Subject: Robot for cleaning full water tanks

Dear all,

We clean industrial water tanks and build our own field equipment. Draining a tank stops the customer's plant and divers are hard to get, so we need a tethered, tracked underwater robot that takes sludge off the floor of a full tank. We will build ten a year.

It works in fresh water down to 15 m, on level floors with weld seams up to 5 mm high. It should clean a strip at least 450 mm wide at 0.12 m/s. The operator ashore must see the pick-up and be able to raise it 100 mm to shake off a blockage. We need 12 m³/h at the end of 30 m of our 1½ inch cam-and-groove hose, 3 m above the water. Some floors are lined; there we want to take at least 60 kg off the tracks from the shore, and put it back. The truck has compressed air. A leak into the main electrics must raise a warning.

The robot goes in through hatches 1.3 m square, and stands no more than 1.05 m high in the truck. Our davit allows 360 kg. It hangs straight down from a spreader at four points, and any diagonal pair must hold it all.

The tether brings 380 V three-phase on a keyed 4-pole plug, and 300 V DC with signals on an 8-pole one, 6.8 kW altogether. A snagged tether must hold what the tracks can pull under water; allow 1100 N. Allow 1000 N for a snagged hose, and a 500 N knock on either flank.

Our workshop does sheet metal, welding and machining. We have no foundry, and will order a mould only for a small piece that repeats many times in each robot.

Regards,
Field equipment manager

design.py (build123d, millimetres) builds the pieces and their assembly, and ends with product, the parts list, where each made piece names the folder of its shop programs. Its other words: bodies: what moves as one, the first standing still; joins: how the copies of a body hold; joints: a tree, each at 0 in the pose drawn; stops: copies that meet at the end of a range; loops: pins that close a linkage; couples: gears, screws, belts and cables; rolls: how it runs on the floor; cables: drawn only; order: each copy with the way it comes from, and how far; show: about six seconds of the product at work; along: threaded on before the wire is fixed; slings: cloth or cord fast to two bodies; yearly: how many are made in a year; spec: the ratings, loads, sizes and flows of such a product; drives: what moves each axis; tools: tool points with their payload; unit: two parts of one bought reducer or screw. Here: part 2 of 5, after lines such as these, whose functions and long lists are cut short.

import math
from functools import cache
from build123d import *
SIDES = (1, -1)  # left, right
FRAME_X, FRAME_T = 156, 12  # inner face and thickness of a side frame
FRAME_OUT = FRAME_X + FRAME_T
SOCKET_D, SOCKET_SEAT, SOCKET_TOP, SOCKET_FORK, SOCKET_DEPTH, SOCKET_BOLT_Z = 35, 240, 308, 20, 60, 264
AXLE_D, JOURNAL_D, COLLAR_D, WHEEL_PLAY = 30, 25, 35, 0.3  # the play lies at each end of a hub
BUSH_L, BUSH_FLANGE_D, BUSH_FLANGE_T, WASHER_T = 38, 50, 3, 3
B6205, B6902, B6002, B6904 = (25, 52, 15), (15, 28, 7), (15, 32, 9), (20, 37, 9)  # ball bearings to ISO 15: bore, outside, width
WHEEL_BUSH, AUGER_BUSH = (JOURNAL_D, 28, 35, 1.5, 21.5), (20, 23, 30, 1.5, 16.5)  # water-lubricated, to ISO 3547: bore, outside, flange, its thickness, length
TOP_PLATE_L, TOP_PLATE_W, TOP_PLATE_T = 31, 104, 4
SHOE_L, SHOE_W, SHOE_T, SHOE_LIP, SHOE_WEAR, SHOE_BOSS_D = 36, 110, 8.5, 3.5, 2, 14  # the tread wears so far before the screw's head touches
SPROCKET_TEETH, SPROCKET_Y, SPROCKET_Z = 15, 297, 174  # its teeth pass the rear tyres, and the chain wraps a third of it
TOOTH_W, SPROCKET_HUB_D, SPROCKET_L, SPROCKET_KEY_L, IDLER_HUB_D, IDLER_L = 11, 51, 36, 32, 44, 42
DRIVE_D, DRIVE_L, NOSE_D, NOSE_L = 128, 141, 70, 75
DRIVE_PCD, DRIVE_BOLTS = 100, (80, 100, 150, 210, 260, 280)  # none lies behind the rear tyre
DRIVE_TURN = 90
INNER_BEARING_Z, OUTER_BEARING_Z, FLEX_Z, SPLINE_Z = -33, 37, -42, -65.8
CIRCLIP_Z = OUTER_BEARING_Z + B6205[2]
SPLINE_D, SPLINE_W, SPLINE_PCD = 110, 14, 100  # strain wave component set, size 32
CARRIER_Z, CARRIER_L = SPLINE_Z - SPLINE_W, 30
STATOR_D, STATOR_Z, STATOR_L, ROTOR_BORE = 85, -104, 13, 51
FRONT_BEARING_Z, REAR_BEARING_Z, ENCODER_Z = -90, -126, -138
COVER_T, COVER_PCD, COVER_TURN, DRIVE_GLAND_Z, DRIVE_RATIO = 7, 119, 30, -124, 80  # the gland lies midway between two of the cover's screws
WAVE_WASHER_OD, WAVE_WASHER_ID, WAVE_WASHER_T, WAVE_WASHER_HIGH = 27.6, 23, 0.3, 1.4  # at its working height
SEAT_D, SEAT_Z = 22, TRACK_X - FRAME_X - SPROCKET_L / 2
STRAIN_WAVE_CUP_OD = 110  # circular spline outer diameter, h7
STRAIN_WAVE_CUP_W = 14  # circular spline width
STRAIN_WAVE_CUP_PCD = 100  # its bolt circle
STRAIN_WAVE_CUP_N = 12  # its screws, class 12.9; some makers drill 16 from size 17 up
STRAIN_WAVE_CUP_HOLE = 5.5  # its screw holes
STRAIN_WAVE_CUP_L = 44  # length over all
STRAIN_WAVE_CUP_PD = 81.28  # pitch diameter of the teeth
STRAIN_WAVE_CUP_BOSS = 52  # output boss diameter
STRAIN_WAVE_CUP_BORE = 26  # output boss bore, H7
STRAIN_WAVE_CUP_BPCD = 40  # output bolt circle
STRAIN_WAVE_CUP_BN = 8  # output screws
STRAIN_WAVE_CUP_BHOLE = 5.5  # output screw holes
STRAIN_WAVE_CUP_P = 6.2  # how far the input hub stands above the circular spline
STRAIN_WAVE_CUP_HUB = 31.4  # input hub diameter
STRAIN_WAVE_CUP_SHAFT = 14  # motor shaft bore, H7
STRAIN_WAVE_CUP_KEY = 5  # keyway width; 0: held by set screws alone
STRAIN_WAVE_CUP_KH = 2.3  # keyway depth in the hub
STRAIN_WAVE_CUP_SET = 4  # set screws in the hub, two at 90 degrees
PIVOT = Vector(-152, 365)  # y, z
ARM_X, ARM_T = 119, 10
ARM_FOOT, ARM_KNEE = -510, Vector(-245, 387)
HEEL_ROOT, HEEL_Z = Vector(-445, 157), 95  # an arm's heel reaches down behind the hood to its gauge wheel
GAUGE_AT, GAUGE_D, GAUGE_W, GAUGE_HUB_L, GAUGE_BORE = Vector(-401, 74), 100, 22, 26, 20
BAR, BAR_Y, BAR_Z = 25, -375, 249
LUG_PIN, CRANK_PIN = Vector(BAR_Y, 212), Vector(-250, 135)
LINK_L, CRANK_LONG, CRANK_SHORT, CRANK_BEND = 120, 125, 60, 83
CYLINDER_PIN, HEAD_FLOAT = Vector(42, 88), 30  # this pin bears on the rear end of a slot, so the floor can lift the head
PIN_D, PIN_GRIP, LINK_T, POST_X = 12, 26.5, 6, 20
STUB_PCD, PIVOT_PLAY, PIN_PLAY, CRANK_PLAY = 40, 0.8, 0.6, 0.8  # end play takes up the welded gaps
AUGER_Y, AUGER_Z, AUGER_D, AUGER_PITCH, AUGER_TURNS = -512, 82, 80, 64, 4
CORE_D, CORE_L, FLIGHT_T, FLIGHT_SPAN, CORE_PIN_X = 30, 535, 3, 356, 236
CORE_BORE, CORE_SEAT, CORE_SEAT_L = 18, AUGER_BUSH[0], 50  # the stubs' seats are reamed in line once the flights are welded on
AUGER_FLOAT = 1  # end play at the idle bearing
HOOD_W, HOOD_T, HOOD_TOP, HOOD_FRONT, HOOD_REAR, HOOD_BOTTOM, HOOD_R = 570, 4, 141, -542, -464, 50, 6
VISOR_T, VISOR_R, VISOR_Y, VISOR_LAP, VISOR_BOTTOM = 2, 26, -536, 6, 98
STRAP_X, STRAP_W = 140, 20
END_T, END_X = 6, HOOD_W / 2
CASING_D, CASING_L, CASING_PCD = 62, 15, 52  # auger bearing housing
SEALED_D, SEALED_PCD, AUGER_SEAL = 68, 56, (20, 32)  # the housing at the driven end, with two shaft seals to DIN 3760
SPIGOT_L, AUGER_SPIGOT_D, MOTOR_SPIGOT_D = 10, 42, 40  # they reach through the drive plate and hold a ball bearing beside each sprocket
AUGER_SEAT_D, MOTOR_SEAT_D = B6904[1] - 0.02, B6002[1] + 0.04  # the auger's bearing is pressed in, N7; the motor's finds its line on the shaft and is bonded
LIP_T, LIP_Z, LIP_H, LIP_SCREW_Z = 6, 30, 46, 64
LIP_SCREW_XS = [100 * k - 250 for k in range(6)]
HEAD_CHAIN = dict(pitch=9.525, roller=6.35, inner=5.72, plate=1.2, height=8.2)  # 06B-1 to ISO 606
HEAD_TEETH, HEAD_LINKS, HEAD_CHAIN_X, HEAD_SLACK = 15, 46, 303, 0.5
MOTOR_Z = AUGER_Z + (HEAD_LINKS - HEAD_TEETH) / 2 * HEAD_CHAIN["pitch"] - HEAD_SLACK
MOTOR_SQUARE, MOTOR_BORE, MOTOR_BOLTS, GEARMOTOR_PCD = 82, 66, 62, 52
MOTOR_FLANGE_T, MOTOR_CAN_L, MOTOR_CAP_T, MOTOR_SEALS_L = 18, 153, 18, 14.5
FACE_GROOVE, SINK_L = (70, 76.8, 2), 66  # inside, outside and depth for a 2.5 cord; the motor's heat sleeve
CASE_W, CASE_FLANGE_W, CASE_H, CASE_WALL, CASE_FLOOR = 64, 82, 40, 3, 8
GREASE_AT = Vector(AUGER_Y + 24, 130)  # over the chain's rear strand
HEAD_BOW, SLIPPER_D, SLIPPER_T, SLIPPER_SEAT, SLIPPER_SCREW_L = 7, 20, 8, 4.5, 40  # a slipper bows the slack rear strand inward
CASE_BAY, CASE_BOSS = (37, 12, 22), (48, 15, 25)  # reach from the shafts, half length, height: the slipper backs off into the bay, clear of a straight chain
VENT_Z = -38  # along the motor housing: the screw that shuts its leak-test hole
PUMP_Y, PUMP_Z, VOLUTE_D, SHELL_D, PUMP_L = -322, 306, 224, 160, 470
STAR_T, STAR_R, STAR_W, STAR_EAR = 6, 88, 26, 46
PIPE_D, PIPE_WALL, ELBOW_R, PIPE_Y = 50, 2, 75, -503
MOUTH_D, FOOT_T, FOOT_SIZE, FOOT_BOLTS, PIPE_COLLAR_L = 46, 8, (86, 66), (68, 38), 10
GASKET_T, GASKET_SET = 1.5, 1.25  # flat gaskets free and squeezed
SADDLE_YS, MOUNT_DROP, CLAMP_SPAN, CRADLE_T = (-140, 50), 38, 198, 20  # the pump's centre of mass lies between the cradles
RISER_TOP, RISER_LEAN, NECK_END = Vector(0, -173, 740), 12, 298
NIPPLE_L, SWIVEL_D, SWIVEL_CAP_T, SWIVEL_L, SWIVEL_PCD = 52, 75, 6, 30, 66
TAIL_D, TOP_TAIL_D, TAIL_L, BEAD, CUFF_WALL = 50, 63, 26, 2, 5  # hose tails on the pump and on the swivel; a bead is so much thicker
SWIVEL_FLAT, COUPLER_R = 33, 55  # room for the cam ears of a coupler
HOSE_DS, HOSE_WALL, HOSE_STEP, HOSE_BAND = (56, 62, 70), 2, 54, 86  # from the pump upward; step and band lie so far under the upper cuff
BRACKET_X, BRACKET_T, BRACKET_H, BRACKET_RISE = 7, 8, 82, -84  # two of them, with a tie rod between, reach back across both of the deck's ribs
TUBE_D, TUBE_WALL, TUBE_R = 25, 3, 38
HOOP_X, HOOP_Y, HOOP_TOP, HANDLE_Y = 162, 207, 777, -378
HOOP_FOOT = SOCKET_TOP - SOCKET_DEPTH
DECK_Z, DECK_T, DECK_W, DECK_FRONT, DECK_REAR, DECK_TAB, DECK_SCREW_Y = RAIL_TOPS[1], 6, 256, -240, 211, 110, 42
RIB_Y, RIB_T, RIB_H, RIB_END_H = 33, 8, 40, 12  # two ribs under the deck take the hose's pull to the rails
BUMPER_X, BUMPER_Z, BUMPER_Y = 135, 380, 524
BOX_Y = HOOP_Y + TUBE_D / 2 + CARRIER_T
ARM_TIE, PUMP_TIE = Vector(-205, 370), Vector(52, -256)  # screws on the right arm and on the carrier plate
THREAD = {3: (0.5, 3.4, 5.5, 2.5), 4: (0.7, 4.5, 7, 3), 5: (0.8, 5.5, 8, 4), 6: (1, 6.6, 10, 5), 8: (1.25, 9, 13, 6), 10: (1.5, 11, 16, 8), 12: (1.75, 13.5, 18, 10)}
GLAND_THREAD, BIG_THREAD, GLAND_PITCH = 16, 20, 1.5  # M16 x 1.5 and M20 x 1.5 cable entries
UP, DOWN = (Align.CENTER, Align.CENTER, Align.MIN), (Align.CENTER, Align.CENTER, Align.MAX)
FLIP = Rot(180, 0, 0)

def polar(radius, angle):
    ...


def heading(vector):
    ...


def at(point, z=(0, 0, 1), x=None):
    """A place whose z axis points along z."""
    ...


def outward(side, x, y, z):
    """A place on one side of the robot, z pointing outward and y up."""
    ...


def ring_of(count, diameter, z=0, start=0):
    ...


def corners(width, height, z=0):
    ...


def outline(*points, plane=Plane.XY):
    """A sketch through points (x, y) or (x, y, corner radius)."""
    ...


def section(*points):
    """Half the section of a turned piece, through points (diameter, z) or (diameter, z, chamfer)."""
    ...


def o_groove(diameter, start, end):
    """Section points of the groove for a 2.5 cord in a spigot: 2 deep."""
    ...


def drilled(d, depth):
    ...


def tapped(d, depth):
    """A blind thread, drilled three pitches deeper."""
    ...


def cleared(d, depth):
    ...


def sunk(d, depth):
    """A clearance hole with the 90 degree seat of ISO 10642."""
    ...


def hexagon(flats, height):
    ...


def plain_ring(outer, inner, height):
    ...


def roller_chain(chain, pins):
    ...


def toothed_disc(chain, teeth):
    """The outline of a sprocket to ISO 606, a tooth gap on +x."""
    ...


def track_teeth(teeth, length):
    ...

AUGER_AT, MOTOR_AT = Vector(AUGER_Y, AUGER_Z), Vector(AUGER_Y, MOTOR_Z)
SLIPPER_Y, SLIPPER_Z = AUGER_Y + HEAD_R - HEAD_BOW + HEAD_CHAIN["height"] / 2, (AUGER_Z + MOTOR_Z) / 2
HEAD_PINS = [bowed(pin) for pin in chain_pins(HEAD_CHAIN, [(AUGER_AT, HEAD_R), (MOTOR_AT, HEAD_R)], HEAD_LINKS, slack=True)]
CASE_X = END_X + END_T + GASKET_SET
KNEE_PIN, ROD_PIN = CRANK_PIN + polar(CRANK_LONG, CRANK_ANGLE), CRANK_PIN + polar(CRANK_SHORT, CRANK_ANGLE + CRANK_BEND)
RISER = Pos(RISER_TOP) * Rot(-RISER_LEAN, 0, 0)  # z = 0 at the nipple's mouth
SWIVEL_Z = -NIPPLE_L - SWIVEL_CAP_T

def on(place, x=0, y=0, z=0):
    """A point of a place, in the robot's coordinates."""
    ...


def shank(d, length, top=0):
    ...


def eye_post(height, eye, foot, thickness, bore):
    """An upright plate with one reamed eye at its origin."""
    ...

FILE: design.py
@cache
def make_track_shoe():
    """A tread that cups a top plate, whose inner face, on which the tyres roll, lies on z = 0."""
    with BuildPart() as shoe:
        with BuildSketch(Plane.XY.offset(SHOE_T - 1)):
            RectangleRounded(SHOE_L, SHOE_W, 2)
        slab = shoe.pending_faces[0]
        extrude(amount=-(SHOE_T - 1 + SHOE_LIP), taper=1)
        extrude(slab, amount=1, taper=45)
        with BuildSketch(Plane.XY.offset(0.5)):  # leaves a guide lip at each end
            Rectangle(2 * SHOE_L, TOP_PLATE_W + 0.6)
        extrude(amount=-SHOE_LIP - 0.5, taper=-8, mode=Mode.SUBTRACT)
        with BuildSketch(Plane.XY.offset(TOP_PLATE_T)):
            Rectangle(TOP_PLATE_L + 0.4, TOP_PLATE_W + 0.4)
        extrude(amount=0.5 - TOP_PLATE_T, taper=-1.5, mode=Mode.SUBTRACT)
        with BuildSketch(Plane.XY.offset(TOP_PLATE_T)):
            Circle(SHOE_BOSS_D / 2)
        extrude(amount=-TOP_PLATE_T, taper=2)
        with Locations((0, 0, SHOE_T - SHOE_WEAR)):
            sunk(5, SHOE_T)
            Cone(5.6, 5.7, SHOE_WEAR, align=UP, mode=Mode.SUBTRACT)
    return shoe.part


@cache
def make_drive_sprocket():
    with BuildPart() as sprocket:
        add(track_teeth(SPROCKET_TEETH, SPROCKET_L))
        revolve(section((SEAT_D, 0, 0.5), (SPROCKET_HUB_D, 0, 1), (SPROCKET_HUB_D, SPROCKET_L, 1), (SEAT_D, SPROCKET_L, 0.5)), Axis.Z)
        Box(SEAT_D / 2 + 2.8, 6, SPROCKET_L, align=(Align.MIN, Align.CENTER, Align.MIN), mode=Mode.SUBTRACT)  # keyway to DIN 6885
    return sprocket.part


# Track drive; all its pieces but the strain wave set and the magnet share the drive's origin

@cache
def make_drive_housing():
    _, bearing, width = B6205
    with BuildPart() as housing:
        revolve(section((SPLINE_D, -DRIVE_L, 1), (DRIVE_D, -DRIVE_L, 1), (DRIVE_D, 0, 1), (NOSE_D, 0), (NOSE_D, NOSE_L, 1), (bearing, NOSE_L, 1), (bearing, OUTER_BEARING_Z), (46, OUTER_BEARING_Z), (46, INNER_BEARING_Z + width),
                        (bearing, INNER_BEARING_Z + width), (bearing, INNER_BEARING_Z, 0.5), (84, INNER_BEARING_Z), (84, SPLINE_Z, 0.5), (SPLINE_D, SPLINE_Z)), Axis.Z)
        with Locations(*[polar(DRIVE_PCD / 2, a) for a in sorted({s * (a - DRIVE_TURN) % 360 for s in SIDES for a in DRIVE_BOLTS})]):  # for either side
            tapped(8, 15)
        with Locations(*[place * FLIP for place in ring_of(12, SPLINE_PCD, SPLINE_Z)]):
            tapped(5, 11)
        with Locations(*[place * FLIP for place in ring_of(6, COVER_PCD, -DRIVE_L, COVER_TURN)]):
            tapped(4, 8)
        with Locations(at((DRIVE_D / 2, 0, DRIVE_GLAND_Z), (1, 0, 0))):
            drilled(24, 1.5)
            drilled(GLAND_THREAD, 12)
    return housing.part


def keyway(diameter, width, length, z, depth):
    with BuildSketch(Plane((diameter / 2, 0, z), x_dir=(0, 0, 1), z_dir=(1, 0, 0))) as slot:
        SlotOverall(length, width)
    extrude(slot.sketch, amount=-depth, mode=Mode.SUBTRACT)


def key_place(diameter, z, depth):
    return at((diameter / 2 - depth, 0, z), (1, 0, 0), (0, 0, 1))


@cache
def make_output_shaft():
    """The seals' track is induction-hardened; it and the seats of the bearings and the sprocket are plunge-ground."""
    d, end = B6205[0], SEAT_Z + SPROCKET_L - 0.5
    with BuildPart() as shaft:
        revolve(section((0, FLEX_Z - 4), (25.98, FLEX_Z - 4, 0.5), (25.98, FLEX_Z), (52, FLEX_Z, 0.5), (52, INNER_BEARING_Z - 1, 0.5), (32, INNER_BEARING_Z - 1), (32, INNER_BEARING_Z), (d, INNER_BEARING_Z),
                        (d, CIRCLIP_Z), (23.9, CIRCLIP_Z), (23.9, CIRCLIP_Z + 1.3), (d, CIRCLIP_Z + 1.3), (d, SEAT_Z, 0.5), (SEAT_D - 0.05, SEAT_Z), (SEAT_D - 0.05, end, 1), (0, end)), Axis.Z)  # groove for DIN 471
        with Locations((0, 0, end)):
            tapped(8, 16)
        with Locations(*[place * FLIP for place in ring_of(8, 40, FLEX_Z)]):
            drilled(5, 8)
        keyway(SEAT_D, 6, SPROCKET_KEY_L, SEAT_Z + SPROCKET_L / 2, 3.5)
    return shaft.part


@cache
def make_strain_wave_cup_circular_spline():
    with BuildPart() as ring:
        Cylinder(STRAIN_WAVE_CUP_OD / 2, STRAIN_WAVE_CUP_W, align=(Align.CENTER, Align.CENTER, Align.MIN))
        chamfer(ring.edges().filter_by(GeomType.CIRCLE), 0.01 * STRAIN_WAVE_CUP_OD)
        Hole(0.501 * STRAIN_WAVE_CUP_PD)  # the fine teeth (0.2 to 1 mm high) are drawn as smooth faces
        with PolarLocations(STRAIN_WAVE_CUP_PCD / 2, STRAIN_WAVE_CUP_N):
            Hole(STRAIN_WAVE_CUP_HOLE / 2)
    return ring.part


@cache
def make_strain_wave_cup_flexspline():
    r, t = 0.4965 * STRAIN_WAVE_CUP_PD, 0.012 * STRAIN_WAVE_CUP_PD  # outside radius and wall of the cup
    low, b = STRAIN_WAVE_CUP_P + STRAIN_WAVE_CUP_W - STRAIN_WAVE_CUP_L, STRAIN_WAVE_CUP_BOSS / 2
    with BuildPart() as cup:
        with BuildSketch(Plane.XZ):
            with BuildLine():
                Polyline((0, low), (b, low), (b, low + t / 2), (r - 4 * t, low + t / 2), (r - t / 2, low + 4 * t), (r - t / 2, -t), (r, 0), (r, STRAIN_WAVE_CUP_W),
                         (r - 1.5 * t, STRAIN_WAVE_CUP_W), (r - 1.5 * t, -t), (r - 1.5 * t, low + 4.5 * t), (r - 4.5 * t, low + 1.5 * t), (b, low + 1.5 * t), (b, low + 7 * t), (0, low + 7 * t), close=True)
            make_face()
        revolve(axis=Axis.Z)
        Hole(STRAIN_WAVE_CUP_BORE / 2)
        with PolarLocations(STRAIN_WAVE_CUP_BPCD / 2, STRAIN_WAVE_CUP_BN):
            Hole(STRAIN_WAVE_CUP_BHOLE / 2)
    return cup.part


@cache
def make_strain_wave_cup_wave_generator():
    ball, mid = 0.07 * STRAIN_WAVE_CUP_PD, 0.41 * STRAIN_WAVE_CUP_PD  # balls of the thin bearing and their circle; its ellipse (a few tenths) isn't drawn
    up = (Align.CENTER, Align.CENTER, Align.MAX)
    with BuildPart() as plug:
        with Locations((0, 0, STRAIN_WAVE_CUP_W - 0.3)):
            Cylinder(0.475 * STRAIN_WAVE_CUP_PD, STRAIN_WAVE_CUP_W - 0.3, align=up)
        with BuildSketch(Plane.XY.offset(STRAIN_WAVE_CUP_W)):  # gap between the races, where the balls show
            Circle(mid + 0.4 * ball)
            Circle(mid - 0.4 * ball, mode=Mode.SUBTRACT)
        extrude(amount=-STRAIN_WAVE_CUP_W / 2, mode=Mode.SUBTRACT)
        with Locations((0, 0, STRAIN_WAVE_CUP_W / 2)):
            with PolarLocations(mid, 23):
                Sphere(ball / 2)
        with Locations((0, 0, STRAIN_WAVE_CUP_W + STRAIN_WAVE_CUP_P)):
            Cylinder(STRAIN_WAVE_CUP_HUB / 2, STRAIN_WAVE_CUP_W + STRAIN_WAVE_CUP_P, align=up)
            Hole(STRAIN_WAVE_CUP_SHAFT / 2)
            if STRAIN_WAVE_CUP_KEY:
                with Locations((0, STRAIN_WAVE_CUP_SHAFT / 4 + STRAIN_WAVE_CUP_KH / 2, 0)):
                    Box(STRAIN_WAVE_CUP_KEY, STRAIN_WAVE_CUP_SHAFT / 2 + STRAIN_WAVE_CUP_KH, 3 * (STRAIN_WAVE_CUP_W + STRAIN_WAVE_CUP_P), mode=Mode.SUBTRACT)
        with Locations(Location((0, -STRAIN_WAVE_CUP_HUB / 4, STRAIN_WAVE_CUP_W + STRAIN_WAVE_CUP_P / 2), (90, 0, 0)), Location((STRAIN_WAVE_CUP_HUB / 4, 0, STRAIN_WAVE_CUP_W + STRAIN_WAVE_CUP_P / 2), (0, 90, 0))):
            Cylinder(STRAIN_WAVE_CUP_SET / 2, STRAIN_WAVE_CUP_HUB / 2, mode=Mode.SUBTRACT)
    return plug.part


@cache
def make_motor_carrier():
    _, bearing, width = B6902
    end, wall = CARRIER_Z - CARRIER_L - 4, FRONT_BEARING_Z - width
    with BuildPart() as carrier:
        revolve(section((STATOR_D + 0.05, end, 0.5), (SPLINE_D - 0.05, end, 1), (SPLINE_D - 0.05, CARRIER_Z, 1), (86, CARRIER_Z), (86, CARRIER_Z - 7.2), (24, CARRIER_Z - 7.2), (24, FRONT_BEARING_Z),
                        (bearing, FRONT_BEARING_Z), (bearing, wall, 0.5), (82, wall), (82, STATOR_Z), (STATOR_D + 0.05, STATOR_Z)), Axis.Z)
        with Locations(*ring_of(12, SPLINE_PCD, CARRIER_Z)):
            cleared(5, CARRIER_L + 4)
    return carrier.part


@cache
def make_stator():
    with BuildPart() as stack:
        with Locations((0, 0, STATOR_Z - STATOR_L)):
            add(plain_ring(STATOR_D, 63, STATOR_L))
            with PolarLocations(31.5, 18):
                Box(2.4, 1.2, STATOR_L, align=UP, mode=Mode.SUBTRACT)
    return stack.part


@cache
def make_windings():
    with BuildPart() as coils:
        for z in (STATOR_Z, STATOR_Z - STATOR_L - 5.5):
            revolve(section((65.6, z, 1), (80.6, z, 1), (80.6, z + 5.5, 1), (65.6, z + 5.5, 1)), Axis.Z)
    return coils.part


@cache
def make_rotor():
    with BuildPart() as rotor:
        with Locations((0, 0, STATOR_Z - STATOR_L - 2)):
            add(plain_ring(61.8, ROTOR_BORE, STATOR_L + 4))
    return rotor.part


@cache
def make_rotor_shaft():
    d, _, width = B6902
    end, hub, wall = REAR_BEARING_Z - width - 1, STATOR_Z + 2, FRONT_BEARING_Z - width
    with BuildPart() as shaft:
        revolve(section((0, end + 3), (6.1, end + 3), (6.1, end), (d, end, 0.5), (d, REAR_BEARING_Z), (18.5, REAR_BEARING_Z), (18.5, hub - STATOR_L - 4), (ROTOR_BORE - 0.03, hub - STATOR_L - 4, 0.5), (ROTOR_BORE - 0.03, hub),
                        (54, hub), (54, hub + 2), (18.5, hub + 2), (18.5, wall), (d, wall), (d, CARRIER_Z - 6.2), (14, CARRIER_Z - 6.2), (14, SPLINE_Z - 0.3, 0.5), (0, SPLINE_Z - 0.3)), Axis.Z)
        with Locations((0, 0, SPLINE_Z - 0.3)):
            tapped(4, 10)
        keyway(14, 5, 16, SPLINE_Z - 10, 3)
    return shaft.part


@cache
def make_drive_cover():
    _, bearing, width = B6902
    spigot, floor = SPLINE_D - 0.1, REAR_BEARING_Z - width - WAVE_WASHER_HIGH  # the rear bearing floats on a wave washer
    with BuildPart() as cover:
        revolve(section((0, -DRIVE_L - COVER_T), (DRIVE_D, -DRIVE_L - COVER_T, 1), (DRIVE_D, -DRIVE_L), (spigot, -DRIVE_L), *o_groove(spigot, 2 - DRIVE_L, 5.4 - DRIVE_L), (spigot, 8 - DRIVE_L, 0.8), (40, 8 - DRIVE_L), (40, REAR_BEARING_Z, 0.5),
                        (bearing, REAR_BEARING_Z, 0.5), (bearing, floor), (23.5, floor), (23.5, ENCODER_Z - 2), (0, ENCODER_Z - 2)), Axis.Z)
        with Locations(*ring_of(6, COVER_PCD, -DRIVE_L, COVER_TURN)):
            cleared(4, COVER_T)
        with Locations(*ring_of(2, COVER_PCD, -DRIVE_L)):
            drilled(4, COVER_T)  # M4: two of its screws jack the cover off
        with BuildSketch(Plane.XY.offset(REAR_BEARING_Z)):  # way for the encoder's lead
            with Locations((18, 0)):
                SlotCenterToCenter(20, 6)
        extrude(amount=ENCODER_Z - 1 - REAR_BEARING_Z, mode=Mode.SUBTRACT)
    return cover.part


@cache
def make_encoder():
    with BuildPart() as module:
        with Locations((0, 0, ENCODER_Z - 2)):
            Cylinder(11.5, 3.6, align=UP)
            Box(5, 5, 4.8, align=UP)
    return module.part


@cache
def make_magnet():
    with BuildPart() as magnet:
        revolve(section((0, 0), (6, 0, 0.15), (6, 3, 0.15), (0, 3)), Axis.Z)
    return magnet.part


# Head support and tilt linkage

@cache
def make_head_arm():
    mount = PUMP_Z - MOUNT_DROP
    with BuildPart() as arm:
        heel = [(HOOD_REAR, HOOD_TOP, 4), (HOOD_REAR, HEEL_Z), (GAUGE_AT.X - 4, GAUGE_AT.Y - 25, 16), (GAUGE_AT.X + 26, GAUGE_AT.Y - 2, 16), (HEEL_ROOT.X, HEEL_ROOT.Y, 10)]
        extrude(outline((ARM_FOOT, HOOD_TOP), *heel, (ARM_KNEE.X + 14, ARM_KNEE.Y - 48, 25), (-186, ARM_KNEE.Y - 48, 20), (SADDLE_YS[0] - 24, mount - 24, 22),
                        (SADDLE_YS[1] + 24, mount - 24, 22), (SADDLE_YS[1] + 24, mount + 24, 22), (-70, mount + 40, 40), (PIVOT.X + 26, ARM_KNEE.Y + 2, 25), (ARM_KNEE.X, ARM_KNEE.Y, 40), (ARM_FOOT, HOOD_TOP + 6)), amount=ARM_T)
        with Locations(Pos(PIVOT) * Pos(0, 0, ARM_T)):
            drilled(18, ARM_T)
        with Locations(*[(y, mount, ARM_T) for y in SADDLE_YS]):
            cleared(8, ARM_T)
        with Locations(Pos(ARM_TIE) * Pos(0, 0, ARM_T)):
            drilled(5, ARM_T)
        with Locations(Pos(GAUGE_AT) * Pos(0, 0, ARM_T)):
            cleared(10, ARM_T)
    return arm.part


@cache
def make_gauge_wheel():
    side = (GAUGE_HUB_L - GAUGE_W) / 2
    with BuildPart() as wheel:
        revolve(section((GAUGE_BORE, 0, 0.5), (34, 0), (34, side), (GAUGE_D, side, 3), (GAUGE_D, side + GAUGE_W, 3), (34, side + GAUGE_W), (34, GAUGE_HUB_L), (GAUGE_BORE, GAUGE_HUB_L, 0.5)), Axis.Z)
    return wheel.part


@cache
def make_gauge_axle():
    """z = 0 on the arm's inner face. The play leaves the wheel room to swell."""
    d, head = GAUGE_BORE - 0.2, GAUGE_HUB_L + 2 * WHEEL_PLAY
    with BuildPart() as axle:
        revolve(section((0, 0), (d, 0, 0.5), (d, head), (30, head), (30, head + 4, 1), (0, head + 4)), Axis.Z)
        with Locations(FLIP):
            tapped(10, 18)
    return axle.part


@cache
def make_cross_bar():
    with BuildPart() as bar:
        Box(2 * ARM_X, BAR, BAR)
    return bar.part


@cache
def make_link_lug():
    return eye_post(BAR_Z - BAR / 2 - LUG_PIN.Y, 14, 11, FRAME_T, PIN_D + 2)


@cache
def make_pivot_stub():
    """z = 0 on the side frame's outer face."""
    shoulder = ARM_X + ARM_T + 1 + PIVOT_PLAY - FRAME_OUT
    with BuildPart() as stub:
        revolve(section((0, shoulder - 13), (15.95, shoulder - 13, 1), (15.95, shoulder), (24.97, shoulder, 0.5), (24.97, 0), (54, 0), (54, 6, 1), (0, 6)), Axis.Z)
        with Locations(*ring_of(3, STUB_PCD, 6, 90)):
            cleared(6, 6)
    return stub.part


@cache
def make_bell_crank():
    long, short = Vector(CRANK_LONG, 0), polar(CRANK_SHORT, CRANK_BEND)
    with BuildPart() as crank:
        with BuildSketch():
            for end in (long, short):
                with Locations(Location(end / 2, (0, 0, heading(end)))):
                    SlotCenterToCenter(end.length, 28)
            Polygon((0, 0), (0.5 * CRANK_LONG, 0), tuple(short * 0.72)[:2], align=None)
            Circle(20)
        extrude(amount=FRAME_T)
        Hole(12)
        with Locations(long, short):
            Hole(PIN_D / 2 + 1)
    return crank.part


@cache
def make_crank_hub():
    end = POST_X - 0.5
    with BuildPart() as hub:
        revolve(section((16.08, -end, 0.5), (24.07, -end, 0.5), (24.07, FRAME_T / 2), (30, FRAME_T / 2), (30, end, 0.5), (16.08, end, 0.5)), Axis.Z)
    return hub.part


@cache
def make_tilt_link():
    with BuildPart() as link:
        with BuildSketch():
            with Locations((LINK_L / 2, 0)):
                SlotCenterToCenter(LINK_L, 26)
        extrude(amount=LINK_T)
        with Locations((0, 0), (LINK_L, 0)):
            Hole(PIN_D / 2)
    return link.part


@cache
def make_link_spacer():
    with BuildPart() as spacer:
        Cylinder(7, PIN_GRIP - 2 * LINK_T)
    return spacer.part


def headed_pin(d, grip, groove, clip):
    """z = 0 under the head; the groove takes a DIN 6799 clip."""
    with BuildPart() as pin:
        revolve(section((0, -grip - 5), (d - 0.05, -grip - 5, 1), (d - 0.05, -grip - clip - 0.05), (groove, -grip - clip - 0.05), (groove, -grip), (d - 0.05, -grip), (d - 0.05, 0), (d + 6, 0), (d + 6, 3, 0.5), (0, 3)), Axis.Z)
    return pin.part


@cache
def make_link_pin():
    return headed_pin(PIN_D, PIN_GRIP + PIN_PLAY, 9, 1.1)


@cache
def make_crank_pin():
    return headed_pin(16, 2 * (POST_X + FRAME_T) + CRANK_PLAY, 12, 1.3)


CYLINDER_L = (ROD_PIN - CYLINDER_PIN).length
BARREL_D, BARREL_START, BARREL_END, PUSH_ROD_D, ENTRY_AT = 60, 52, 218, 25, 72  # from the rear pin


@cache
def make_tilt_cylinder():
    """The rear pin lies along z, the rod runs along +x."""
    with BuildPart() as barrel:
        with Locations(at((0, 0, 0), (1, 0, 0))):
            add(revolve(section((0, BARREL_START), (BARREL_D, BARREL_START, 2), (BARREL_D, BARREL_END - 16, 2), (44, BARREL_END - 16), (44, BARREL_END, 2), (PUSH_ROD_D + 0.1, BARREL_END),
                                (PUSH_ROD_D + 0.1, BARREL_END - 104), (0, BARREL_END - 104)), Axis.Z, mode=Mode.PRIVATE))
        with BuildSketch():
            with Locations((BARREL_START / 2, 0)):
                SlotCenterToCenter(BARREL_START, 28)
        extrude(amount=FRAME_T / 2, both=True)
        Hole(PIN_D / 2 + 1)
        with Locations((ENTRY_AT, 0, 0)):
            Cylinder(7, BARREL_D / 2 + 12, align=UP)  # moulded cable entry
    return barrel.part


@cache
def make_tilt_rod():
    with BuildPart() as rod:
        with Locations(at((CYLINDER_L - 30, 0, 0), (1, 0, 0))):
            Cylinder(PUSH_ROD_D / 2, 110, align=DOWN)
        with BuildSketch():
            with Locations((CYLINDER_L, 0)):
                Circle(13)
                Rectangle(34, 26, align=(Align.MAX, Align.CENTER))
        extrude(amount=PIN_GRIP / 2, both=True)
        with Locations((CYLINDER_L, 0)):
            Box(56, 30, PIN_GRIP - 2 * LINK_T, mode=Mode.SUBTRACT)
            Hole(PIN_D / 2)
    return rod.part


@cache
def make_limit_sensor():  # M12 x 1 barrel with its lock nut; the lead leaves along +x
    with BuildPart() as sensor:
        revolve(shank(12, FRAME_OUT - ARM_X - ARM_T - 2, 15), Axis.Z)
        add(hexagon(17, 4))
        with Locations(at((0, 0, 10), (1, 0, 0))):
            Cylinder(4, 16, align=UP)
    return sensor.part


# Auger head

@cache
def make_hood():
    with BuildPart() as hood:
        extrude(outline((HOOD_FRONT, HOOD_TOP), (HOOD_FRONT, HOOD_TOP - HOOD_T), (HOOD_REAR - HOOD_T, HOOD_TOP - HOOD_T, HOOD_R), (HOOD_REAR - HOOD_T, HOOD_BOTTOM), (HOOD_REAR, HOOD_BOTTOM),
                        (HOOD_REAR, HOOD_TOP, HOOD_R + HOOD_T), plane=Plane.YZ), amount=HOOD_W / 2, both=True)
        with Locations((0, PIPE_Y, HOOD_TOP)):
            drilled(MOUTH_D, 2 * HOOD_T)  # suction mouth
            with Locations(*corners(*FOOT_BOLTS)):
                cleared(6, HOOD_T)
        with Locations(*[at((x, HOOD_REAR, LIP_SCREW_Z), (0, 1, 0)) for x in LIP_SCREW_XS]):
            drilled(4, HOOD_T)
    return hood.part


VISOR_Z = HOOD_TOP - HOOD_T - VISOR_R


@cache
def make_visor():
    top, front = VISOR_Z + VISOR_R, VISOR_Y - VISOR_R
    with BuildPart() as visor:
        extrude(outline((VISOR_Y + VISOR_LAP, top), (front, top, VISOR_R), (front, VISOR_BOTTOM), (front + VISOR_T, VISOR_BOTTOM), (front + VISOR_T, top - VISOR_T, VISOR_R - VISOR_T),
                        (VISOR_Y + VISOR_LAP, top - VISOR_T), plane=Plane.YZ), amount=HOOD_W / 2, both=True)
    return visor.part


STRAP_ARC = 72


@cache
def make_visor_strap():
    """z = 0 where the visor's curve ends; the curve's axis is x."""
    with BuildPart() as strap:
        with BuildSketch() as band:
            with Locations((0, -VISOR_R - VISOR_T / 2)):
                Rectangle(STRAP_W, VISOR_T)
        revolve(band.sketch, Axis((0, 0, 0), (-1, 0, 0)), STRAP_ARC)
        extrude(band.sketch, amount=VISOR_BOTTOM - VISOR_Z)
    return strap.part


@cache
def make_end_plate():
    front = VISOR_Y - VISOR_R - 2
    with BuildPart() as plate:
        extrude(outline((HOOD_REAR + 3, HOOD_BOTTOM - 3, 4), (HOOD_REAR + 3, HOOD_TOP + 3, 6), (front, HOOD_TOP + 3, 28), (front, VISOR_BOTTOM - 3, 8), (AUGER_Y - 22, HOOD_BOTTOM - 3, 20)), amount=END_T)
        with Locations(Pos(AUGER_AT) * Pos(0, 0, END_T)):
            drilled(36, END_T)
            with Locations(*ring_of(3, CASING_PCD, start=90)):
                cleared(5, END_T)
    return plate.part


CASE_SCREWS = [Vector(AUGER_Y + s * (CASE_W + CASE_FLANGE_W) / 4, AUGER_Z + (MOTOR_Z - AUGER_Z) * k / 3) for s in SIDES for k in range(4)]


@cache
def make_drive_plate():
    front, top = VISOR_Y - VISOR_R - 2, MOTOR_Z + 47
    with BuildPart() as plate:
        extrude(outline((HOOD_REAR + 3, AUGER_Z - 36, 30), (HOOD_REAR + 3, top, 5), (AUGER_Y - 44, top, 5), (AUGER_Y - 44, HOOD_TOP + 14, 10), (front, HOOD_TOP - 6, 10), (front, VISOR_BOTTOM - 8, 10), (AUGER_Y - 38, AUGER_Z - 36, 26)), amount=END_T)
        with Locations(Pos(AUGER_AT) * Pos(0, 0, END_T)):
            drilled(AUGER_SPIGOT_D + 0.3, END_T)
            with Locations(*ring_of(3, SEALED_PCD, start=90)):
                sunk(5, END_T)
        with Locations(Pos(MOTOR_AT) * Pos(0, 0, END_T)):
            drilled(MOTOR_SPIGOT_D + 0.3, END_T)
            with Locations(*corners(MOTOR_BOLTS, MOTOR_BOLTS)):
                sunk(6, END_T)
        with Locations(*[Pos(spot) * Pos(0, 0, END_T) for spot in CASE_SCREWS]):
            drilled(4, END_T)
    return plate.part


@cache
def make_scraper_lip():
    with BuildPart() as lip:
        with BuildSketch():
            with Locations((0, LIP_Z + LIP_H / 2 - LIP_SCREW_Z)):
                Rectangle(HOOD_W - 16, LIP_H)
        extrude(amount=LIP_T)
        with Locations(*[(x, 0) for x in LIP_SCREW_XS]):
            Hole(2.5)
    return lip.part


@cache
def make_lip_strip():
    with BuildPart() as strip:
        with BuildSketch():
            RectangleRounded(HOOD_W - 16, 22, 2)
        extrude(amount=WASHER_T)
        with Locations(*[(x, 0) for x in LIP_SCREW_XS]):
            Hole(THREAD[4][1] / 2)
    return strip.part


@cache
def make_auger_core():
    with BuildPart() as core:
        with Locations((0, 0, -CORE_L / 2)):
            add(plain_ring(CORE_D, CORE_BORE, CORE_L))
        with Locations(Pos(0, 0, CORE_L / 2), Pos(0, 0, -CORE_L / 2) * FLIP):
            drilled(CORE_SEAT, CORE_SEAT_L)
            with Locations((0, 0, -CORE_SEAT_L)):  # the drill's cone
                Cone(CORE_BORE / 2, (CORE_SEAT - 0.5) / 2, 0.45, align=DOWN, mode=Mode.SUBTRACT)
        with Locations(*[at((0, -CORE_D / 2, s * CORE_PIN_X), (0, -1, 0)) for s in SIDES]):
            drilled(6, CORE_D)
    return core.part


def helix_band(inner, outer, low, high, span, left_hand):
    """Part of a turn of the auger's helix, between two heights over its middle."""
    with BuildPart() as band:
        with BuildLine() as path:
            Helix(AUGER_PITCH, AUGER_PITCH * span / 360, outer, lefthand=left_hand)
        sweep(outline((inner, low), (outer, low), (outer, high), (inner, high), plane=Plane.XZ), path.line, is_frenet=True)
    return band.part


@cache
def make_flight(left_hand):
    return helix_band(CORE_D / 2 + 0.1, AUGER_D / 2, -FLIGHT_T / 2, FLIGHT_T / 2, FLIGHT_SPAN, left_hand)


@cache
def make_auger_bearing_housing():
    """z = 0 on the end plate."""
    with BuildPart() as housing:
        revolve(section((AUGER_BUSH[1], -CASING_L), (CASING_D, -CASING_L, 1), (CASING_D, 0, 0.5), (AUGER_BUSH[1], 0, 0.5)), Axis.Z)
        with Locations(*ring_of(3, CASING_PCD, start=90)):
            drilled(5, CASING_L)
    return housing.part


AUGER_SEAL_Z, SPIGOT_BEARING_Z = 1.5 - CASING_L, SPIGOT_L - B6904[2]


@cache
def make_auger_seal_housing():
    """z = 0 on the drive plate. A thin wall keeps fibres off the seals, whose lips face the sludge and let spent grease out."""
    shaft, seal = AUGER_SEAL
    with BuildPart() as housing:
        revolve(section((shaft + 1, -CASING_L), (SEALED_D, -CASING_L, 1), (SEALED_D, 0, 0.5), (AUGER_SPIGOT_D, 0), (AUGER_SPIGOT_D, SPIGOT_L, 0.5), (AUGER_SEAT_D, SPIGOT_L, 0.5), (AUGER_SEAT_D, SPIGOT_BEARING_Z),
                        (seal, SPIGOT_BEARING_Z, 0.5), (seal, AUGER_SEAL_Z), (shaft + 1, AUGER_SEAL_Z)), Axis.Z)
        with Locations(*ring_of(3, SEALED_PCD, start=90)):
            tapped(5, 8)
    return housing.part


STUB_TIP, DRIVE_STUB_D, DRIVE_STUB_STEP = CORE_PIN_X - END_X - 16, CORE_SEAT - 0.02, -CASING_L - 1


def auger_stub(d, *outer_end):
    """z = 0 on the end plate's inner face."""
    with BuildPart() as stub:
        revolve(section((0, STUB_TIP), (d, STUB_TIP, 1), *outer_end), Axis.Z)
        with Locations(at((0, CORE_SEAT / 2, CORE_PIN_X - END_X), (0, 1, 0))):
            drilled(6, CORE_SEAT)
    return stub.part


HEAD_TOOTH_W, HEAD_SPROCKET_L = 5.3, 25
HEAD_SEAT = HEAD_CHAIN_X - HEAD_TOOTH_W / 2 - END_X


@cache
def make_idle_stub():
    d, shoulder = CORE_SEAT - 0.05, AUGER_BUSH[3] + AUGER_FLOAT
    return auger_stub(d, (d, shoulder), (26, shoulder), (26, END_T + 2, 1), (8, END_T + 2), (8, END_T + 16, 1), (0, END_T + 16))


@cache
def make_drive_stub():
    """The seals' track is induction-hardened, and plunge-ground with the seats."""
    with BuildPart() as stub:
        add(auger_stub(DRIVE_STUB_D, (DRIVE_STUB_D, DRIVE_STUB_STEP), (B6904[0], DRIVE_STUB_STEP), (B6904[0], SPIGOT_L), (24, SPIGOT_L), (24, HEAD_SEAT, 0.5), (15, HEAD_SEAT), (15, HEAD_SEAT + 24, 0.5), (0, HEAD_SEAT + 24)))
        keyway(15, 5, 20, HEAD_SEAT + 12, 3)
    return stub.part

@cache
def make_sprocket_spacer():
    with BuildPart() as spacer:
        revolve(section((15.1, SPIGOT_L, 0.3), (20, SPIGOT_L, 0.3), (20, HEAD_SEAT, 0.3), (15.1, HEAD_SEAT, 0.3)), Axis.Z)
    return spacer.part


@cache
def make_head_sprocket():
    """z = 0 at the face of the teeth."""
    with BuildPart() as sprocket:
        extrude(toothed_disc(HEAD_CHAIN, HEAD_TEETH), amount=HEAD_TOOTH_W)
        Cylinder(17, HEAD_SPROCKET_L, align=UP)
        Hole(7.5)
        Box(9.8, 5, HEAD_SPROCKET_L, align=(Align.MIN, Align.CENTER, Align.MIN), mode=Mode.SUBTRACT)
        with Locations(at((17, 0, 15), (1, 0, 0))):
            drilled(5, 10)
    return sprocket.part


@cache
def make_head_chain():
    return roller_chain(HEAD_CHAIN, HEAD_PINS)


def case_outline(width, grow, *bulge):
    """So wide, and so much longer at each end than the case's wall. The bulge's points lie on the rear side, measured from the case's middle."""
    end, radius = (MOTOR_Z - AUGER_Z + CASE_W) / 2 + grow, CASE_W / 2 - 4 + min(grow, 0)
    upper = [*bulge, (width / 2, end, radius), (-width / 2, end, radius)]
    return outline(*[(AUGER_Y + y, SLIPPER_Z + s * z, *rounded) for s in SIDES for y, z, *rounded in upper[::s]])


def case_flange():
    return case_outline(CASE_FLANGE_W, CASE_WALL, (CASE_BOSS[0], CASE_BOSS[1] + 4, 12), (CASE_FLANGE_W / 2, CASE_BOSS[1] + 20, 12))


def case_mouth():
    return case_outline(CASE_W - 2 * CASE_WALL, -CASE_WALL, (*CASE_BAY[:2], 3.5), (CASE_W / 2 - CASE_WALL, CASE_BAY[1], 1))


CASE_RECESS_D = 44


@cache
def make_chain_case():
    """Packed full of waterproof grease, so that it holds no air; fresh grease from the nipple purges the auger's seals."""
    with BuildPart() as case:
        extrude(case_flange(), amount=4)
        extrude(case_outline(CASE_W, 0), amount=CASE_H)
        chamfer(case.edges().group_by(Axis.Z)[-1], 1)
        extrude(case_outline(CASE_W, 0, (*CASE_BOSS[:2], 3), (CASE_W / 2, CASE_BOSS[1], 6.5)), amount=CASE_BOSS[2])
        extrude(case_outline(CASE_W - 2 * CASE_WALL, -CASE_WALL), amount=CASE_H - CASE_FLOOR, mode=Mode.SUBTRACT)
        extrude(case_mouth(), amount=CASE_BAY[2], mode=Mode.SUBTRACT)
        with Locations(AUGER_AT, MOTOR_AT):  # for the sprockets' hubs
            Cylinder(CASE_RECESS_D / 2, CASE_H - CASE_WALL, align=UP, mode=Mode.SUBTRACT)
        with Locations(*[Pos(spot) * Pos(0, 0, 4) for spot in CASE_SCREWS]):
            cleared(4, 4)
        with Locations(at((AUGER_Y + CASE_BOSS[0], SLIPPER_Z, HEAD_CHAIN_X - CASE_X), (1, 0, 0))):
            drilled(6, CASE_BOSS[0] - CASE_BAY[0])  # M6
        with Locations(Pos(GREASE_AT) * Pos(0, 0, CASE_H)):
            drilled(6, CASE_FLOOR)  # M6
    return case.part


@cache
def make_case_gasket():
    with BuildPart() as gasket:
        extrude(case_flange(), amount=GASKET_T)
        extrude(case_mouth(), amount=GASKET_T, mode=Mode.SUBTRACT)
        with Locations(*CASE_SCREWS):
            Hole(THREAD[4][1] / 2)
    return gasket.part


@cache
def make_chain_slipper():
    """z = 0 on the chain; the screw's tip stands in its back."""
    with BuildPart() as slipper:
        revolve(section((0, 0), (SLIPPER_D - 8, 0), (SLIPPER_D, 2), (SLIPPER_D, SLIPPER_T, 0.5), (6.1, SLIPPER_T), (6.1, SLIPPER_T - SLIPPER_SEAT), (0, SLIPPER_T - SLIPPER_SEAT)), Axis.Z)
    return slipper.part


def motor_square():
    half = MOTOR_SQUARE / 2
    return outline((-half, -half, 4), (half, -half, 4), (half, half, 4), (-half, half, 4))


GEARMOTOR_Z = -MOTOR_FLANGE_T - 6


def face_groove(z):
    inside, outside, depth = FACE_GROOVE
    revolve(section((inside, z), (outside, z), (outside, z + depth), (inside, z + depth)), Axis.Z, mode=Mode.SUBTRACT)


@cache
def make_motor_flange():
    """z = 0 on the drive plate. The bearing in its spigot takes the chain's pull off the gearhead."""
    with BuildPart() as flange:
        extrude(motor_square(), amount=-MOTOR_FLANGE_T)
        Cylinder(MOTOR_BORE / 2 - 0.05, -GEARMOTOR_Z, align=DOWN)
        revolve(section((MOTOR_SPIGOT_D, 0), (MOTOR_SPIGOT_D, SPIGOT_L, 0.5), (MOTOR_SEAT_D, SPIGOT_L, 0.5), (MOTOR_SEAT_D, SPIGOT_BEARING_Z), (26, SPIGOT_BEARING_Z), (26, 0)), Axis.Z)
        face_groove(-MOTOR_FLANGE_T)
        drilled(26, MOTOR_SEALS_L)  # two shaft seals
        drilled(17, -GEARMOTOR_Z)
        with Locations(Pos(0, 0, GEARMOTOR_Z) * FLIP):
            drilled(40, 3)  # the gearhead's pilot
        with Locations(*corners(MOTOR_BOLTS, MOTOR_BOLTS)):
            cleared(6, MOTOR_FLANGE_T)
        with Locations(*ring_of(4, GEARMOTOR_PCD)):
            drilled(11, 7)  # screw head and bonded seal
            cleared(5, -GEARMOTOR_Z)
    return flange.part


@cache
def make_motor_housing():
    with BuildPart() as housing:
        extrude(motor_square(), amount=-MOTOR_CAN_L)
        drilled(MOTOR_BORE, MOTOR_CAN_L)
        for end in (Location(), Pos(0, 0, -MOTOR_CAN_L) * FLIP):
            with Locations(*[end * place for place in corners(MOTOR_BOLTS, MOTOR_BOLTS)]):
                tapped(6, 15)
        for side in SIDES:  # flutes along the edges
            with BuildSketch(Plane((0, side * MOTOR_SQUARE / 2, 40 - MOTOR_CAN_L + 20), x_dir=(1, 0, 0), z_dir=(0, side, 0))):
                with Locations(*[(s * MOTOR_SQUARE / 2, 0) for s in SIDES]):
                    RectangleRounded(18, 80, 7)
            extrude(amount=-9, mode=Mode.SUBTRACT)
        with Locations(at((0, MOTOR_SQUARE / 2, VENT_Z), (0, 1, 0))):
            drilled(5, MOTOR_SQUARE / 2)  # M5
    return housing.part


@cache
def make_heat_sleeve():
    """Bonded on the motor, with heat paste to the housing."""
    with BuildPart() as sleeve:
        revolve(section((58.1, 0, 0.5), (MOTOR_BORE - 0.2, 0, 0.5), (MOTOR_BORE - 0.2, SINK_L, 0.5), (58.1, SINK_L, 0.5)), Axis.Z)
    return sleeve.part


@cache
def make_motor_cap():
    """z = 0 on the housing, z pointing away from the motor."""
    with BuildPart() as cap:
        extrude(motor_square(), amount=MOTOR_CAP_T)
        Cylinder(MOTOR_BORE / 2 - 0.05, 5, align=DOWN)
        face_groove(0)
        with Locations((0, 0, MOTOR_CAP_T)):
            drilled(GLAND_THREAD, MOTOR_CAP_T + 5)
            with Locations(*corners(MOTOR_BOLTS, MOTOR_BOLTS)):
                drilled(11, 6.5)
                cleared(6, MOTOR_CAP_T)
    return cap.part


@cache
def make_gearmotor():
    with BuildPart() as motor:
        revolve(section((15.2, GEARMOTOR_Z + 2.5), (39.95, GEARMOTOR_Z + 2.5, 0.4), (39.95, GEARMOTOR_Z), (62, GEARMOTOR_Z, 1), (62, GEARMOTOR_Z - 58, 1), (58, GEARMOTOR_Z - 58), (58, GEARMOTOR_Z - 128, 2),
                        (0, GEARMOTOR_Z - 128), (0, GEARMOTOR_Z - 30.2), (22.2, GEARMOTOR_Z - 30.2), (22.2, GEARMOTOR_Z - 19.8), (15.2, GEARMOTOR_Z - 19.8)), Axis.Z)
        with Locations(*ring_of(4, GEARMOTOR_PCD, GEARMOTOR_Z)):
            drilled(5, 10)
    return motor.part


@cache
def make_gearmotor_shaft():
    with BuildPart() as shaft:
        revolve(section((0, GEARMOTOR_Z - 30), (22, GEARMOTOR_Z - 30), (22, GEARMOTOR_Z - 20), (15, GEARMOTOR_Z - 20), (15, HEAD_SEAT + 24, 0.5), (0, HEAD_SEAT + 24)), Axis.Z)
        keyway(15, 5, 20, HEAD_SEAT + 12, 3)
    return shaft.part


# Pump: z = 0 at the suction face, the motor lies toward -z, y is up

PUMP = at((0, PUMP_Y, PUMP_Z), (0, -1, 0), (1, 0, 0))
NECK = PUMP.inverse() * RISER * Pos(0, 0, -NECK_END)
VOLUTE_L, SHELL_START, SHELL_END = 112, 165, 415
STAR_BOLTS = [polar(STAR_R, 45 + 90 * k) for k in range(4)] + [Vector(s * STAR_EAR, 0) for s in SIDES]


@cache
def make_pump_casing():
    with BuildPart() as casing:
        revolve(outline((25, 0), (100, 0, 6), (VOLUTE_D / 2, -24, 30), (VOLUTE_D / 2, -72, 20), (102, -90, 4), (102, -96), (110, -96, 3), (110, -VOLUTE_L, 3), (15.2, -VOLUTE_L), (15.2, -30), (25, -30), plane=Plane.XZ), Axis.Z)
        with Locations(NECK):
            add(revolve(section((0, -64), (66, -64), (66, -TAIL_L - 4, 2), (TAIL_D, -TAIL_L - 4), (TAIL_D, -6), (TAIL_D + BEAD, -6), (TAIL_D + BEAD, 0, 1.5), (0, 0)), Axis.Z, mode=Mode.PRIVATE))
            drilled(42, 82)
        revolve(outline((0, -18), (102, -18, 12), (102, -70, 20), (92, 10 - VOLUTE_L, 8), (0, 10 - VOLUTE_L), plane=Plane.XZ), Axis.Z, mode=Mode.SUBTRACT)  # the vortex chamber
        with Locations(*STAR_BOLTS):
            drilled(8, 14)
    return casing.part


@cache
def make_pump_motor():
    """Oil chamber, motor shell and cable cap, with the walls that carry the seals and bearings."""
    with BuildPart() as shell:
        revolve(section((44, -VOLUTE_L), (204, -VOLUTE_L, 2), (204, -VOLUTE_L - 12, 2), (172, -VOLUTE_L - 14), (172, -SHELL_START, 3), (SHELL_D, -SHELL_START), (SHELL_D, 10 - SHELL_END), (174, 10 - SHELL_END, 2), (174, -SHELL_END - 12, 2),
                        (134, -SHELL_END - 14), (128, -PUMP_L, 8), (0, -PUMP_L), (0, 8 - PUMP_L), (112, 8 - PUMP_L), (116, -SHELL_END - 8), (0, -SHELL_END - 8), (0, -SHELL_END + 2), (52, -SHELL_END + 2), (52, -SHELL_END + 20),
                        (70, -SHELL_END + 20), (70, -SHELL_END + 4), (144, -SHELL_END + 4), (144, -SHELL_START - 12), (72, -SHELL_START - 12), (72, -SHELL_START - 25), (52, -SHELL_START - 25), (52, -SHELL_START - 10), (44, -SHELL_START - 10),
                        (44, -SHELL_START + 6), (150, -SHELL_START + 6), (150, -VOLUTE_L - 12), (44, -VOLUTE_L - 12)), Axis.Z)
        with Locations(at((40, 0, -PUMP_L), (0, 0, -1))):
            Cylinder(13, 16, align=UP)  # cable entry
    return shell.part


@cache
def make_pump_stator():
    with BuildPart() as stator:
        revolve(section((76, -225), (84, -225), (84, -198, 6), (132, -198, 6), (132, -225), (144, -225), (144, -360), (132, -360), (132, -387, 6), (84, -387, 6), (84, -360), (76, -360)), Axis.Z)
    return stator.part


@cache
def make_pump_seal():
    with BuildPart() as seal:
        revolve(section((25.1, -VOLUTE_L), (44, -VOLUTE_L), (44, -VOLUTE_L - 12), (38, -VOLUTE_L - 14), (38, -SHELL_START + 8), (44, -SHELL_START + 6), (44, -SHELL_START - 4), (25.1, -SHELL_START - 4)), Axis.Z)
    return seal.part


@cache
def make_pump_bearings():
    with BuildPart() as bearings:
        for z in (-SHELL_START - 25, -SHELL_END + 5):
            with Locations((0, 0, z)):
                add(plain_ring(52, 25.1, 15))
    return bearings.part


@cache
def make_pump_rotor():
    """Shaft, cage rotor and vortex impeller."""
    with BuildPart() as rotor:
        revolve(section((0, -58), (30, -58, 6), (44, -88), (136, -88), (136, -96), (25, -96), (25, -SHELL_START - 25.2), (31, -SHELL_START - 25.2), (31, -225), (75, -225), (75, -360), (31, -360), (31, -SHELL_END + 20.2),
                        (25, -SHELL_END + 20.2), (25, -SHELL_END + 5), (0, -SHELL_END + 5)), Axis.Z)
        with BuildSketch(Plane.XY.offset(-88)):
            with PolarLocations(38, 6):
                SlotOverall(60, 6, rotation=20)
        extrude(amount=24)
    return rotor.part


CRADLE_SCREW_X, CRADLE_EAR = 90, 20


@cache
def make_pump_cradle():
    """Screwed fast between the arms, so that pump, suction pipe and hood move as one."""
    with BuildPart() as cradle:
        extrude(outline((-ARM_X, 0.5), (ARM_X, 0.5), (ARM_X, MOUNT_DROP + 20, 4), (48, SHELL_D / 2 + 12, 12), (-48, SHELL_D / 2 + 12, 12), (-ARM_X, MOUNT_DROP + 20, 4)), amount=CRADLE_T / 2, both=True)
        Hole(SHELL_D / 2)
        with Locations(*[at((s * CRADLE_SCREW_X, 0.5, 0), (0, -1, 0)) for s in SIDES]):
            tapped(8, 18)
        with Locations(*[at((s * ARM_X, MOUNT_DROP, 0), (s, 0, 0)) for s in SIDES]):
            tapped(8, 17)
    return cradle.part


@cache
def make_pump_clamp():
    with BuildPart() as clamp:
        extrude(outline((-CLAMP_SPAN / 2, 0.5), (CLAMP_SPAN / 2, 0.5), (CLAMP_SPAN / 2, CRADLE_EAR + 30, 2), (81, CRADLE_EAR + 30, 7), (48, SHELL_D / 2 + 12, 30), (-48, SHELL_D / 2 + 12, 30), (-81, CRADLE_EAR + 30, 7),
                        (-CLAMP_SPAN / 2, CRADLE_EAR + 30, 2)), amount=CRADLE_T / 2, both=True)
        Hole(SHELL_D / 2)
        with Locations(*[at((s * CRADLE_SCREW_X, CRADLE_EAR + 30, 0), (0, 1, 0)) for s in SIDES]):
            cleared(8, CRADLE_EAR + 30)
    return clamp.part


def star_outline():
    with BuildSketch() as star:
        Circle(42)
        for angle in (45, 135):
            SlotCenterToCenter(2 * STAR_R, STAR_W, rotation=angle)
        SlotCenterToCenter(2 * STAR_EAR, STAR_W - 2)
        Circle(PIPE_D / 2 - PIPE_WALL, mode=Mode.SUBTRACT)
        with Locations(*STAR_BOLTS):
            Circle(THREAD[8][1] / 2, mode=Mode.SUBTRACT)
    return star.sketch


@cache
def make_star_plate():
    with BuildPart() as plate:
        extrude(star_outline(), amount=STAR_T)
    return plate.part


@cache
def make_star_gasket():
    with BuildPart() as gasket:
        extrude(star_outline(), amount=GASKET_T)
    return gasket.part


@cache
def make_pipe(length):
    return plain_ring(PIPE_D, PIPE_D - 2 * PIPE_WALL, length)


ELBOW_END = Pos(0, -ELBOW_R) * Rot(45, 0, 0) * Pos(0, ELBOW_R)


@cache
def make_elbow():
    """It starts along z and turns 45 degrees toward -y; the beads of its two welds are drawn on it."""
    bead = revolve(outline((PIPE_D / 2 - 1, 0), (PIPE_D / 2 + 1.5, 0, 1), (PIPE_D / 2 + 1.5, 2.5, 1.2), (PIPE_D / 2 - 1, 4), plane=Plane.XZ), Axis.Z)
    with BuildPart() as elbow:
        with BuildSketch():
            Circle(PIPE_D / 2)
            Circle(PIPE_D / 2 - PIPE_WALL, mode=Mode.SUBTRACT)
        revolve(axis=Axis((0, -ELBOW_R, 0), (1, 0, 0)), revolution_arc=45)
        with Locations(Location(), ELBOW_END * FLIP):
            add(bead)
    return elbow.part


@cache
def make_pipe_foot(thickness):
    with BuildPart() as foot:
        with BuildSketch():
            RectangleRounded(*FOOT_SIZE, 5)
        extrude(amount=thickness)
        Hole(PIPE_D / 2 - PIPE_WALL)
        with Locations(*corners(*FOOT_BOLTS)):
            Hole(THREAD[6][1] / 2)
    return foot.part


# Hose swivel; all its pieces have the riser's origin

@cache
def make_nipple():
    """Cam-and-groove adapter, 1 1/2 inch to A-A-59326."""
    with BuildPart() as nipple:
        revolve(section((38, 0, 1), (53.5, 0, 2), (53.5, -10), (46, -14), (46, -20), (53.5, -24), (53.5, SWIVEL_Z - 0.1), (57.8, SWIVEL_Z - 0.1), (57.8, SWIVEL_Z - 4.9), (49.9, SWIVEL_Z - 4.9),
                        *o_groove(49.9, SWIVEL_Z - 14, SWIVEL_Z - 17.4), (49.9, SWIVEL_Z - 26, 1), (38, SWIVEL_Z - 26, 1)), Axis.Z)
    return nipple.part


@cache
def make_swivel_cap():
    with BuildPart() as cap:
        with BuildSketch(Plane.XY.offset(SWIVEL_Z)):
            Circle(SWIVEL_D / 2)
            Circle(27, mode=Mode.SUBTRACT)
        extrude(amount=SWIVEL_CAP_T)
        with Locations(*ring_of(4, SWIVEL_PCD, -NIPPLE_L, 45)):
            cleared(4, SWIVEL_CAP_T)
    return cap.part


@cache
def make_swivel_body():
    neck, bead = SWIVEL_Z - SWIVEL_L, TOP_TAIL_D + BEAD
    tip = neck - TAIL_L
    with BuildPart() as body:
        revolve(section((58, SWIVEL_Z, 0.3), (SWIVEL_D, SWIVEL_Z, 1), (SWIVEL_D, neck, 1), (bead, neck), (bead, neck - 2), (TOP_TAIL_D, neck - 2), (TOP_TAIL_D, tip + 6), (bead, tip + 6), (bead, tip, 1.5),
                        (56, tip), (40, neck - 2), (40, SWIVEL_Z - 27), (50, SWIVEL_Z - 27), (50, SWIVEL_Z - 5, 1), (58, SWIVEL_Z - 5)), Axis.Z)
        with Locations((0, SWIVEL_FLAT, SWIVEL_Z)):
            Box(SWIVEL_D, 10, SWIVEL_L, align=(Align.CENTER, Align.MIN, Align.MAX), mode=Mode.SUBTRACT)
        with Locations(*ring_of(4, SWIVEL_PCD, SWIVEL_Z, 45)):
            tapped(4, 9)
    return body.part


@cache
def make_swivel_bracket():
    """Drawn in the side view. It is welded to the body's flat, under the deck and across both ribs, and stays clear of a coupler."""
    top, foot, knee = [tuple(on(RISER, 0, y, z))[1:] for y, z in ((SWIVEL_FLAT, SWIVEL_Z - 1), (SWIVEL_FLAT, SWIVEL_Z - SWIVEL_L + 2), (COUPLER_R + 10, SWIVEL_Z - 1))]
    low, rear = DECK_Z - BRACKET_H, RIB_Y - RIB_T / 2
    with BuildPart() as bracket:
        extrude(outline(top, foot, (knee[0] - 10, low, 15), (-RIB_Y, low, 40), (rear, DECK_Z - RIB_H), (rear, DECK_Z), (BRACKET_RISE, DECK_Z), (BRACKET_RISE - 14, knee[1], 12), (*knee, 20)), amount=BRACKET_T)
        with Locations((-RIB_Y, DECK_Z)):
            Box(RIB_T + 0.3, 2 * RIB_H, 2 * BRACKET_T, mode=Mode.SUBTRACT)  # the front rib passes through
    return bracket.part


@cache
def make_hose_cuff(tail):
    with BuildPart() as cuff:
        revolve(section((tail - 0.4, 0), (tail + 2 * CUFF_WALL, 0, 1), (tail + 2 * CUFF_WALL, TAIL_L - 2), (tail - 0.4, TAIL_L - 2)), Axis.Z)
    return cuff.part


HOSE_L = NECK_END + SWIVEL_Z - SWIVEL_L - TAIL_L


@cache
def make_hose_bellows():
    """Rubbered cloth on wire rings, vulcanised to the cuffs. Fully raised, the head bends it into an S and shuts its inner side to 115; fully lowered, it draws the outer side to 226.
    The pump runs only with the head down, where it is almost straight."""
    (low, middle, high), step, band, wall = HOSE_DS, HOSE_L - HOSE_STEP, HOSE_L - HOSE_BAND, 2 * HOSE_WALL
    with BuildPart() as bellows:  # its fine folds are drawn smooth
        revolve(section((low - wall, 0), (low, 0), (low, band - 3), (middle + 2, band - 3, 0.5), (middle + 2, band + 3, 0.5), (middle, band + 3), (middle, step), (high, step, 1), (high, HOSE_L),
                        (high - wall, HOSE_L), (high - wall, step + HOSE_WALL), (middle - wall, step + HOSE_WALL), (middle - wall, band), (low - wall, band)), Axis.Z)
    return bellows.part


@cache
def make_hose_clamp(tail):
    cuff = tail + 2 * CUFF_WALL
    with BuildPart() as clamp:
        add(plain_ring(cuff + 2, cuff - 0.2, 12))
        with Locations((0, cuff / 2 + 4, 6)):
            Box(22, 7, 12)
    return clamp.part


# Upper frame

def bent_tube(*points):
    with BuildPart() as tube:
        with BuildLine() as path:
            FilletPolyline(*points, radius=TUBE_R)
        with BuildSketch(Plane(points[0], z_dir=Vector(points[1]) - Vector(points[0]))):
            Circle(TUBE_D / 2)
            Circle(TUBE_D / 2 - TUBE_WALL, mode=Mode.SUBTRACT)
        sweep(path=path.line)
    return tube.part


def hoop(*top):
    with BuildPart() as part:
        add(bent_tube((HOOP_X, 0, HOOP_FOOT), (HOOP_X, 0, HOOP_TOP), *top, (-HOOP_X, 0, HOOP_TOP), (-HOOP_X, 0, HOOP_FOOT)))
        with Locations(*[outward(s, HOOP_X + TUBE_D / 2, 0, SOCKET_BOLT_Z) for s in SIDES]):
            cleared(8, TUBE_D)
    return part.part


@cache
def make_front_hoop():
    return hoop((HOOP_X, HANDLE_Y + HOOP_Y, HOOP_TOP), (-HOOP_X, HANDLE_Y + HOOP_Y, HOOP_TOP))


@cache
def make_rear_hoop():
    return hoop()


@cache
def make_rear_bumper():
    return bent_tube((BUMPER_X, BOX_Y, 0), (BUMPER_X, BUMPER_Y, 0), (-BUMPER_X, BUMPER_Y, 0), (-BUMPER_X, BOX_Y, 0))
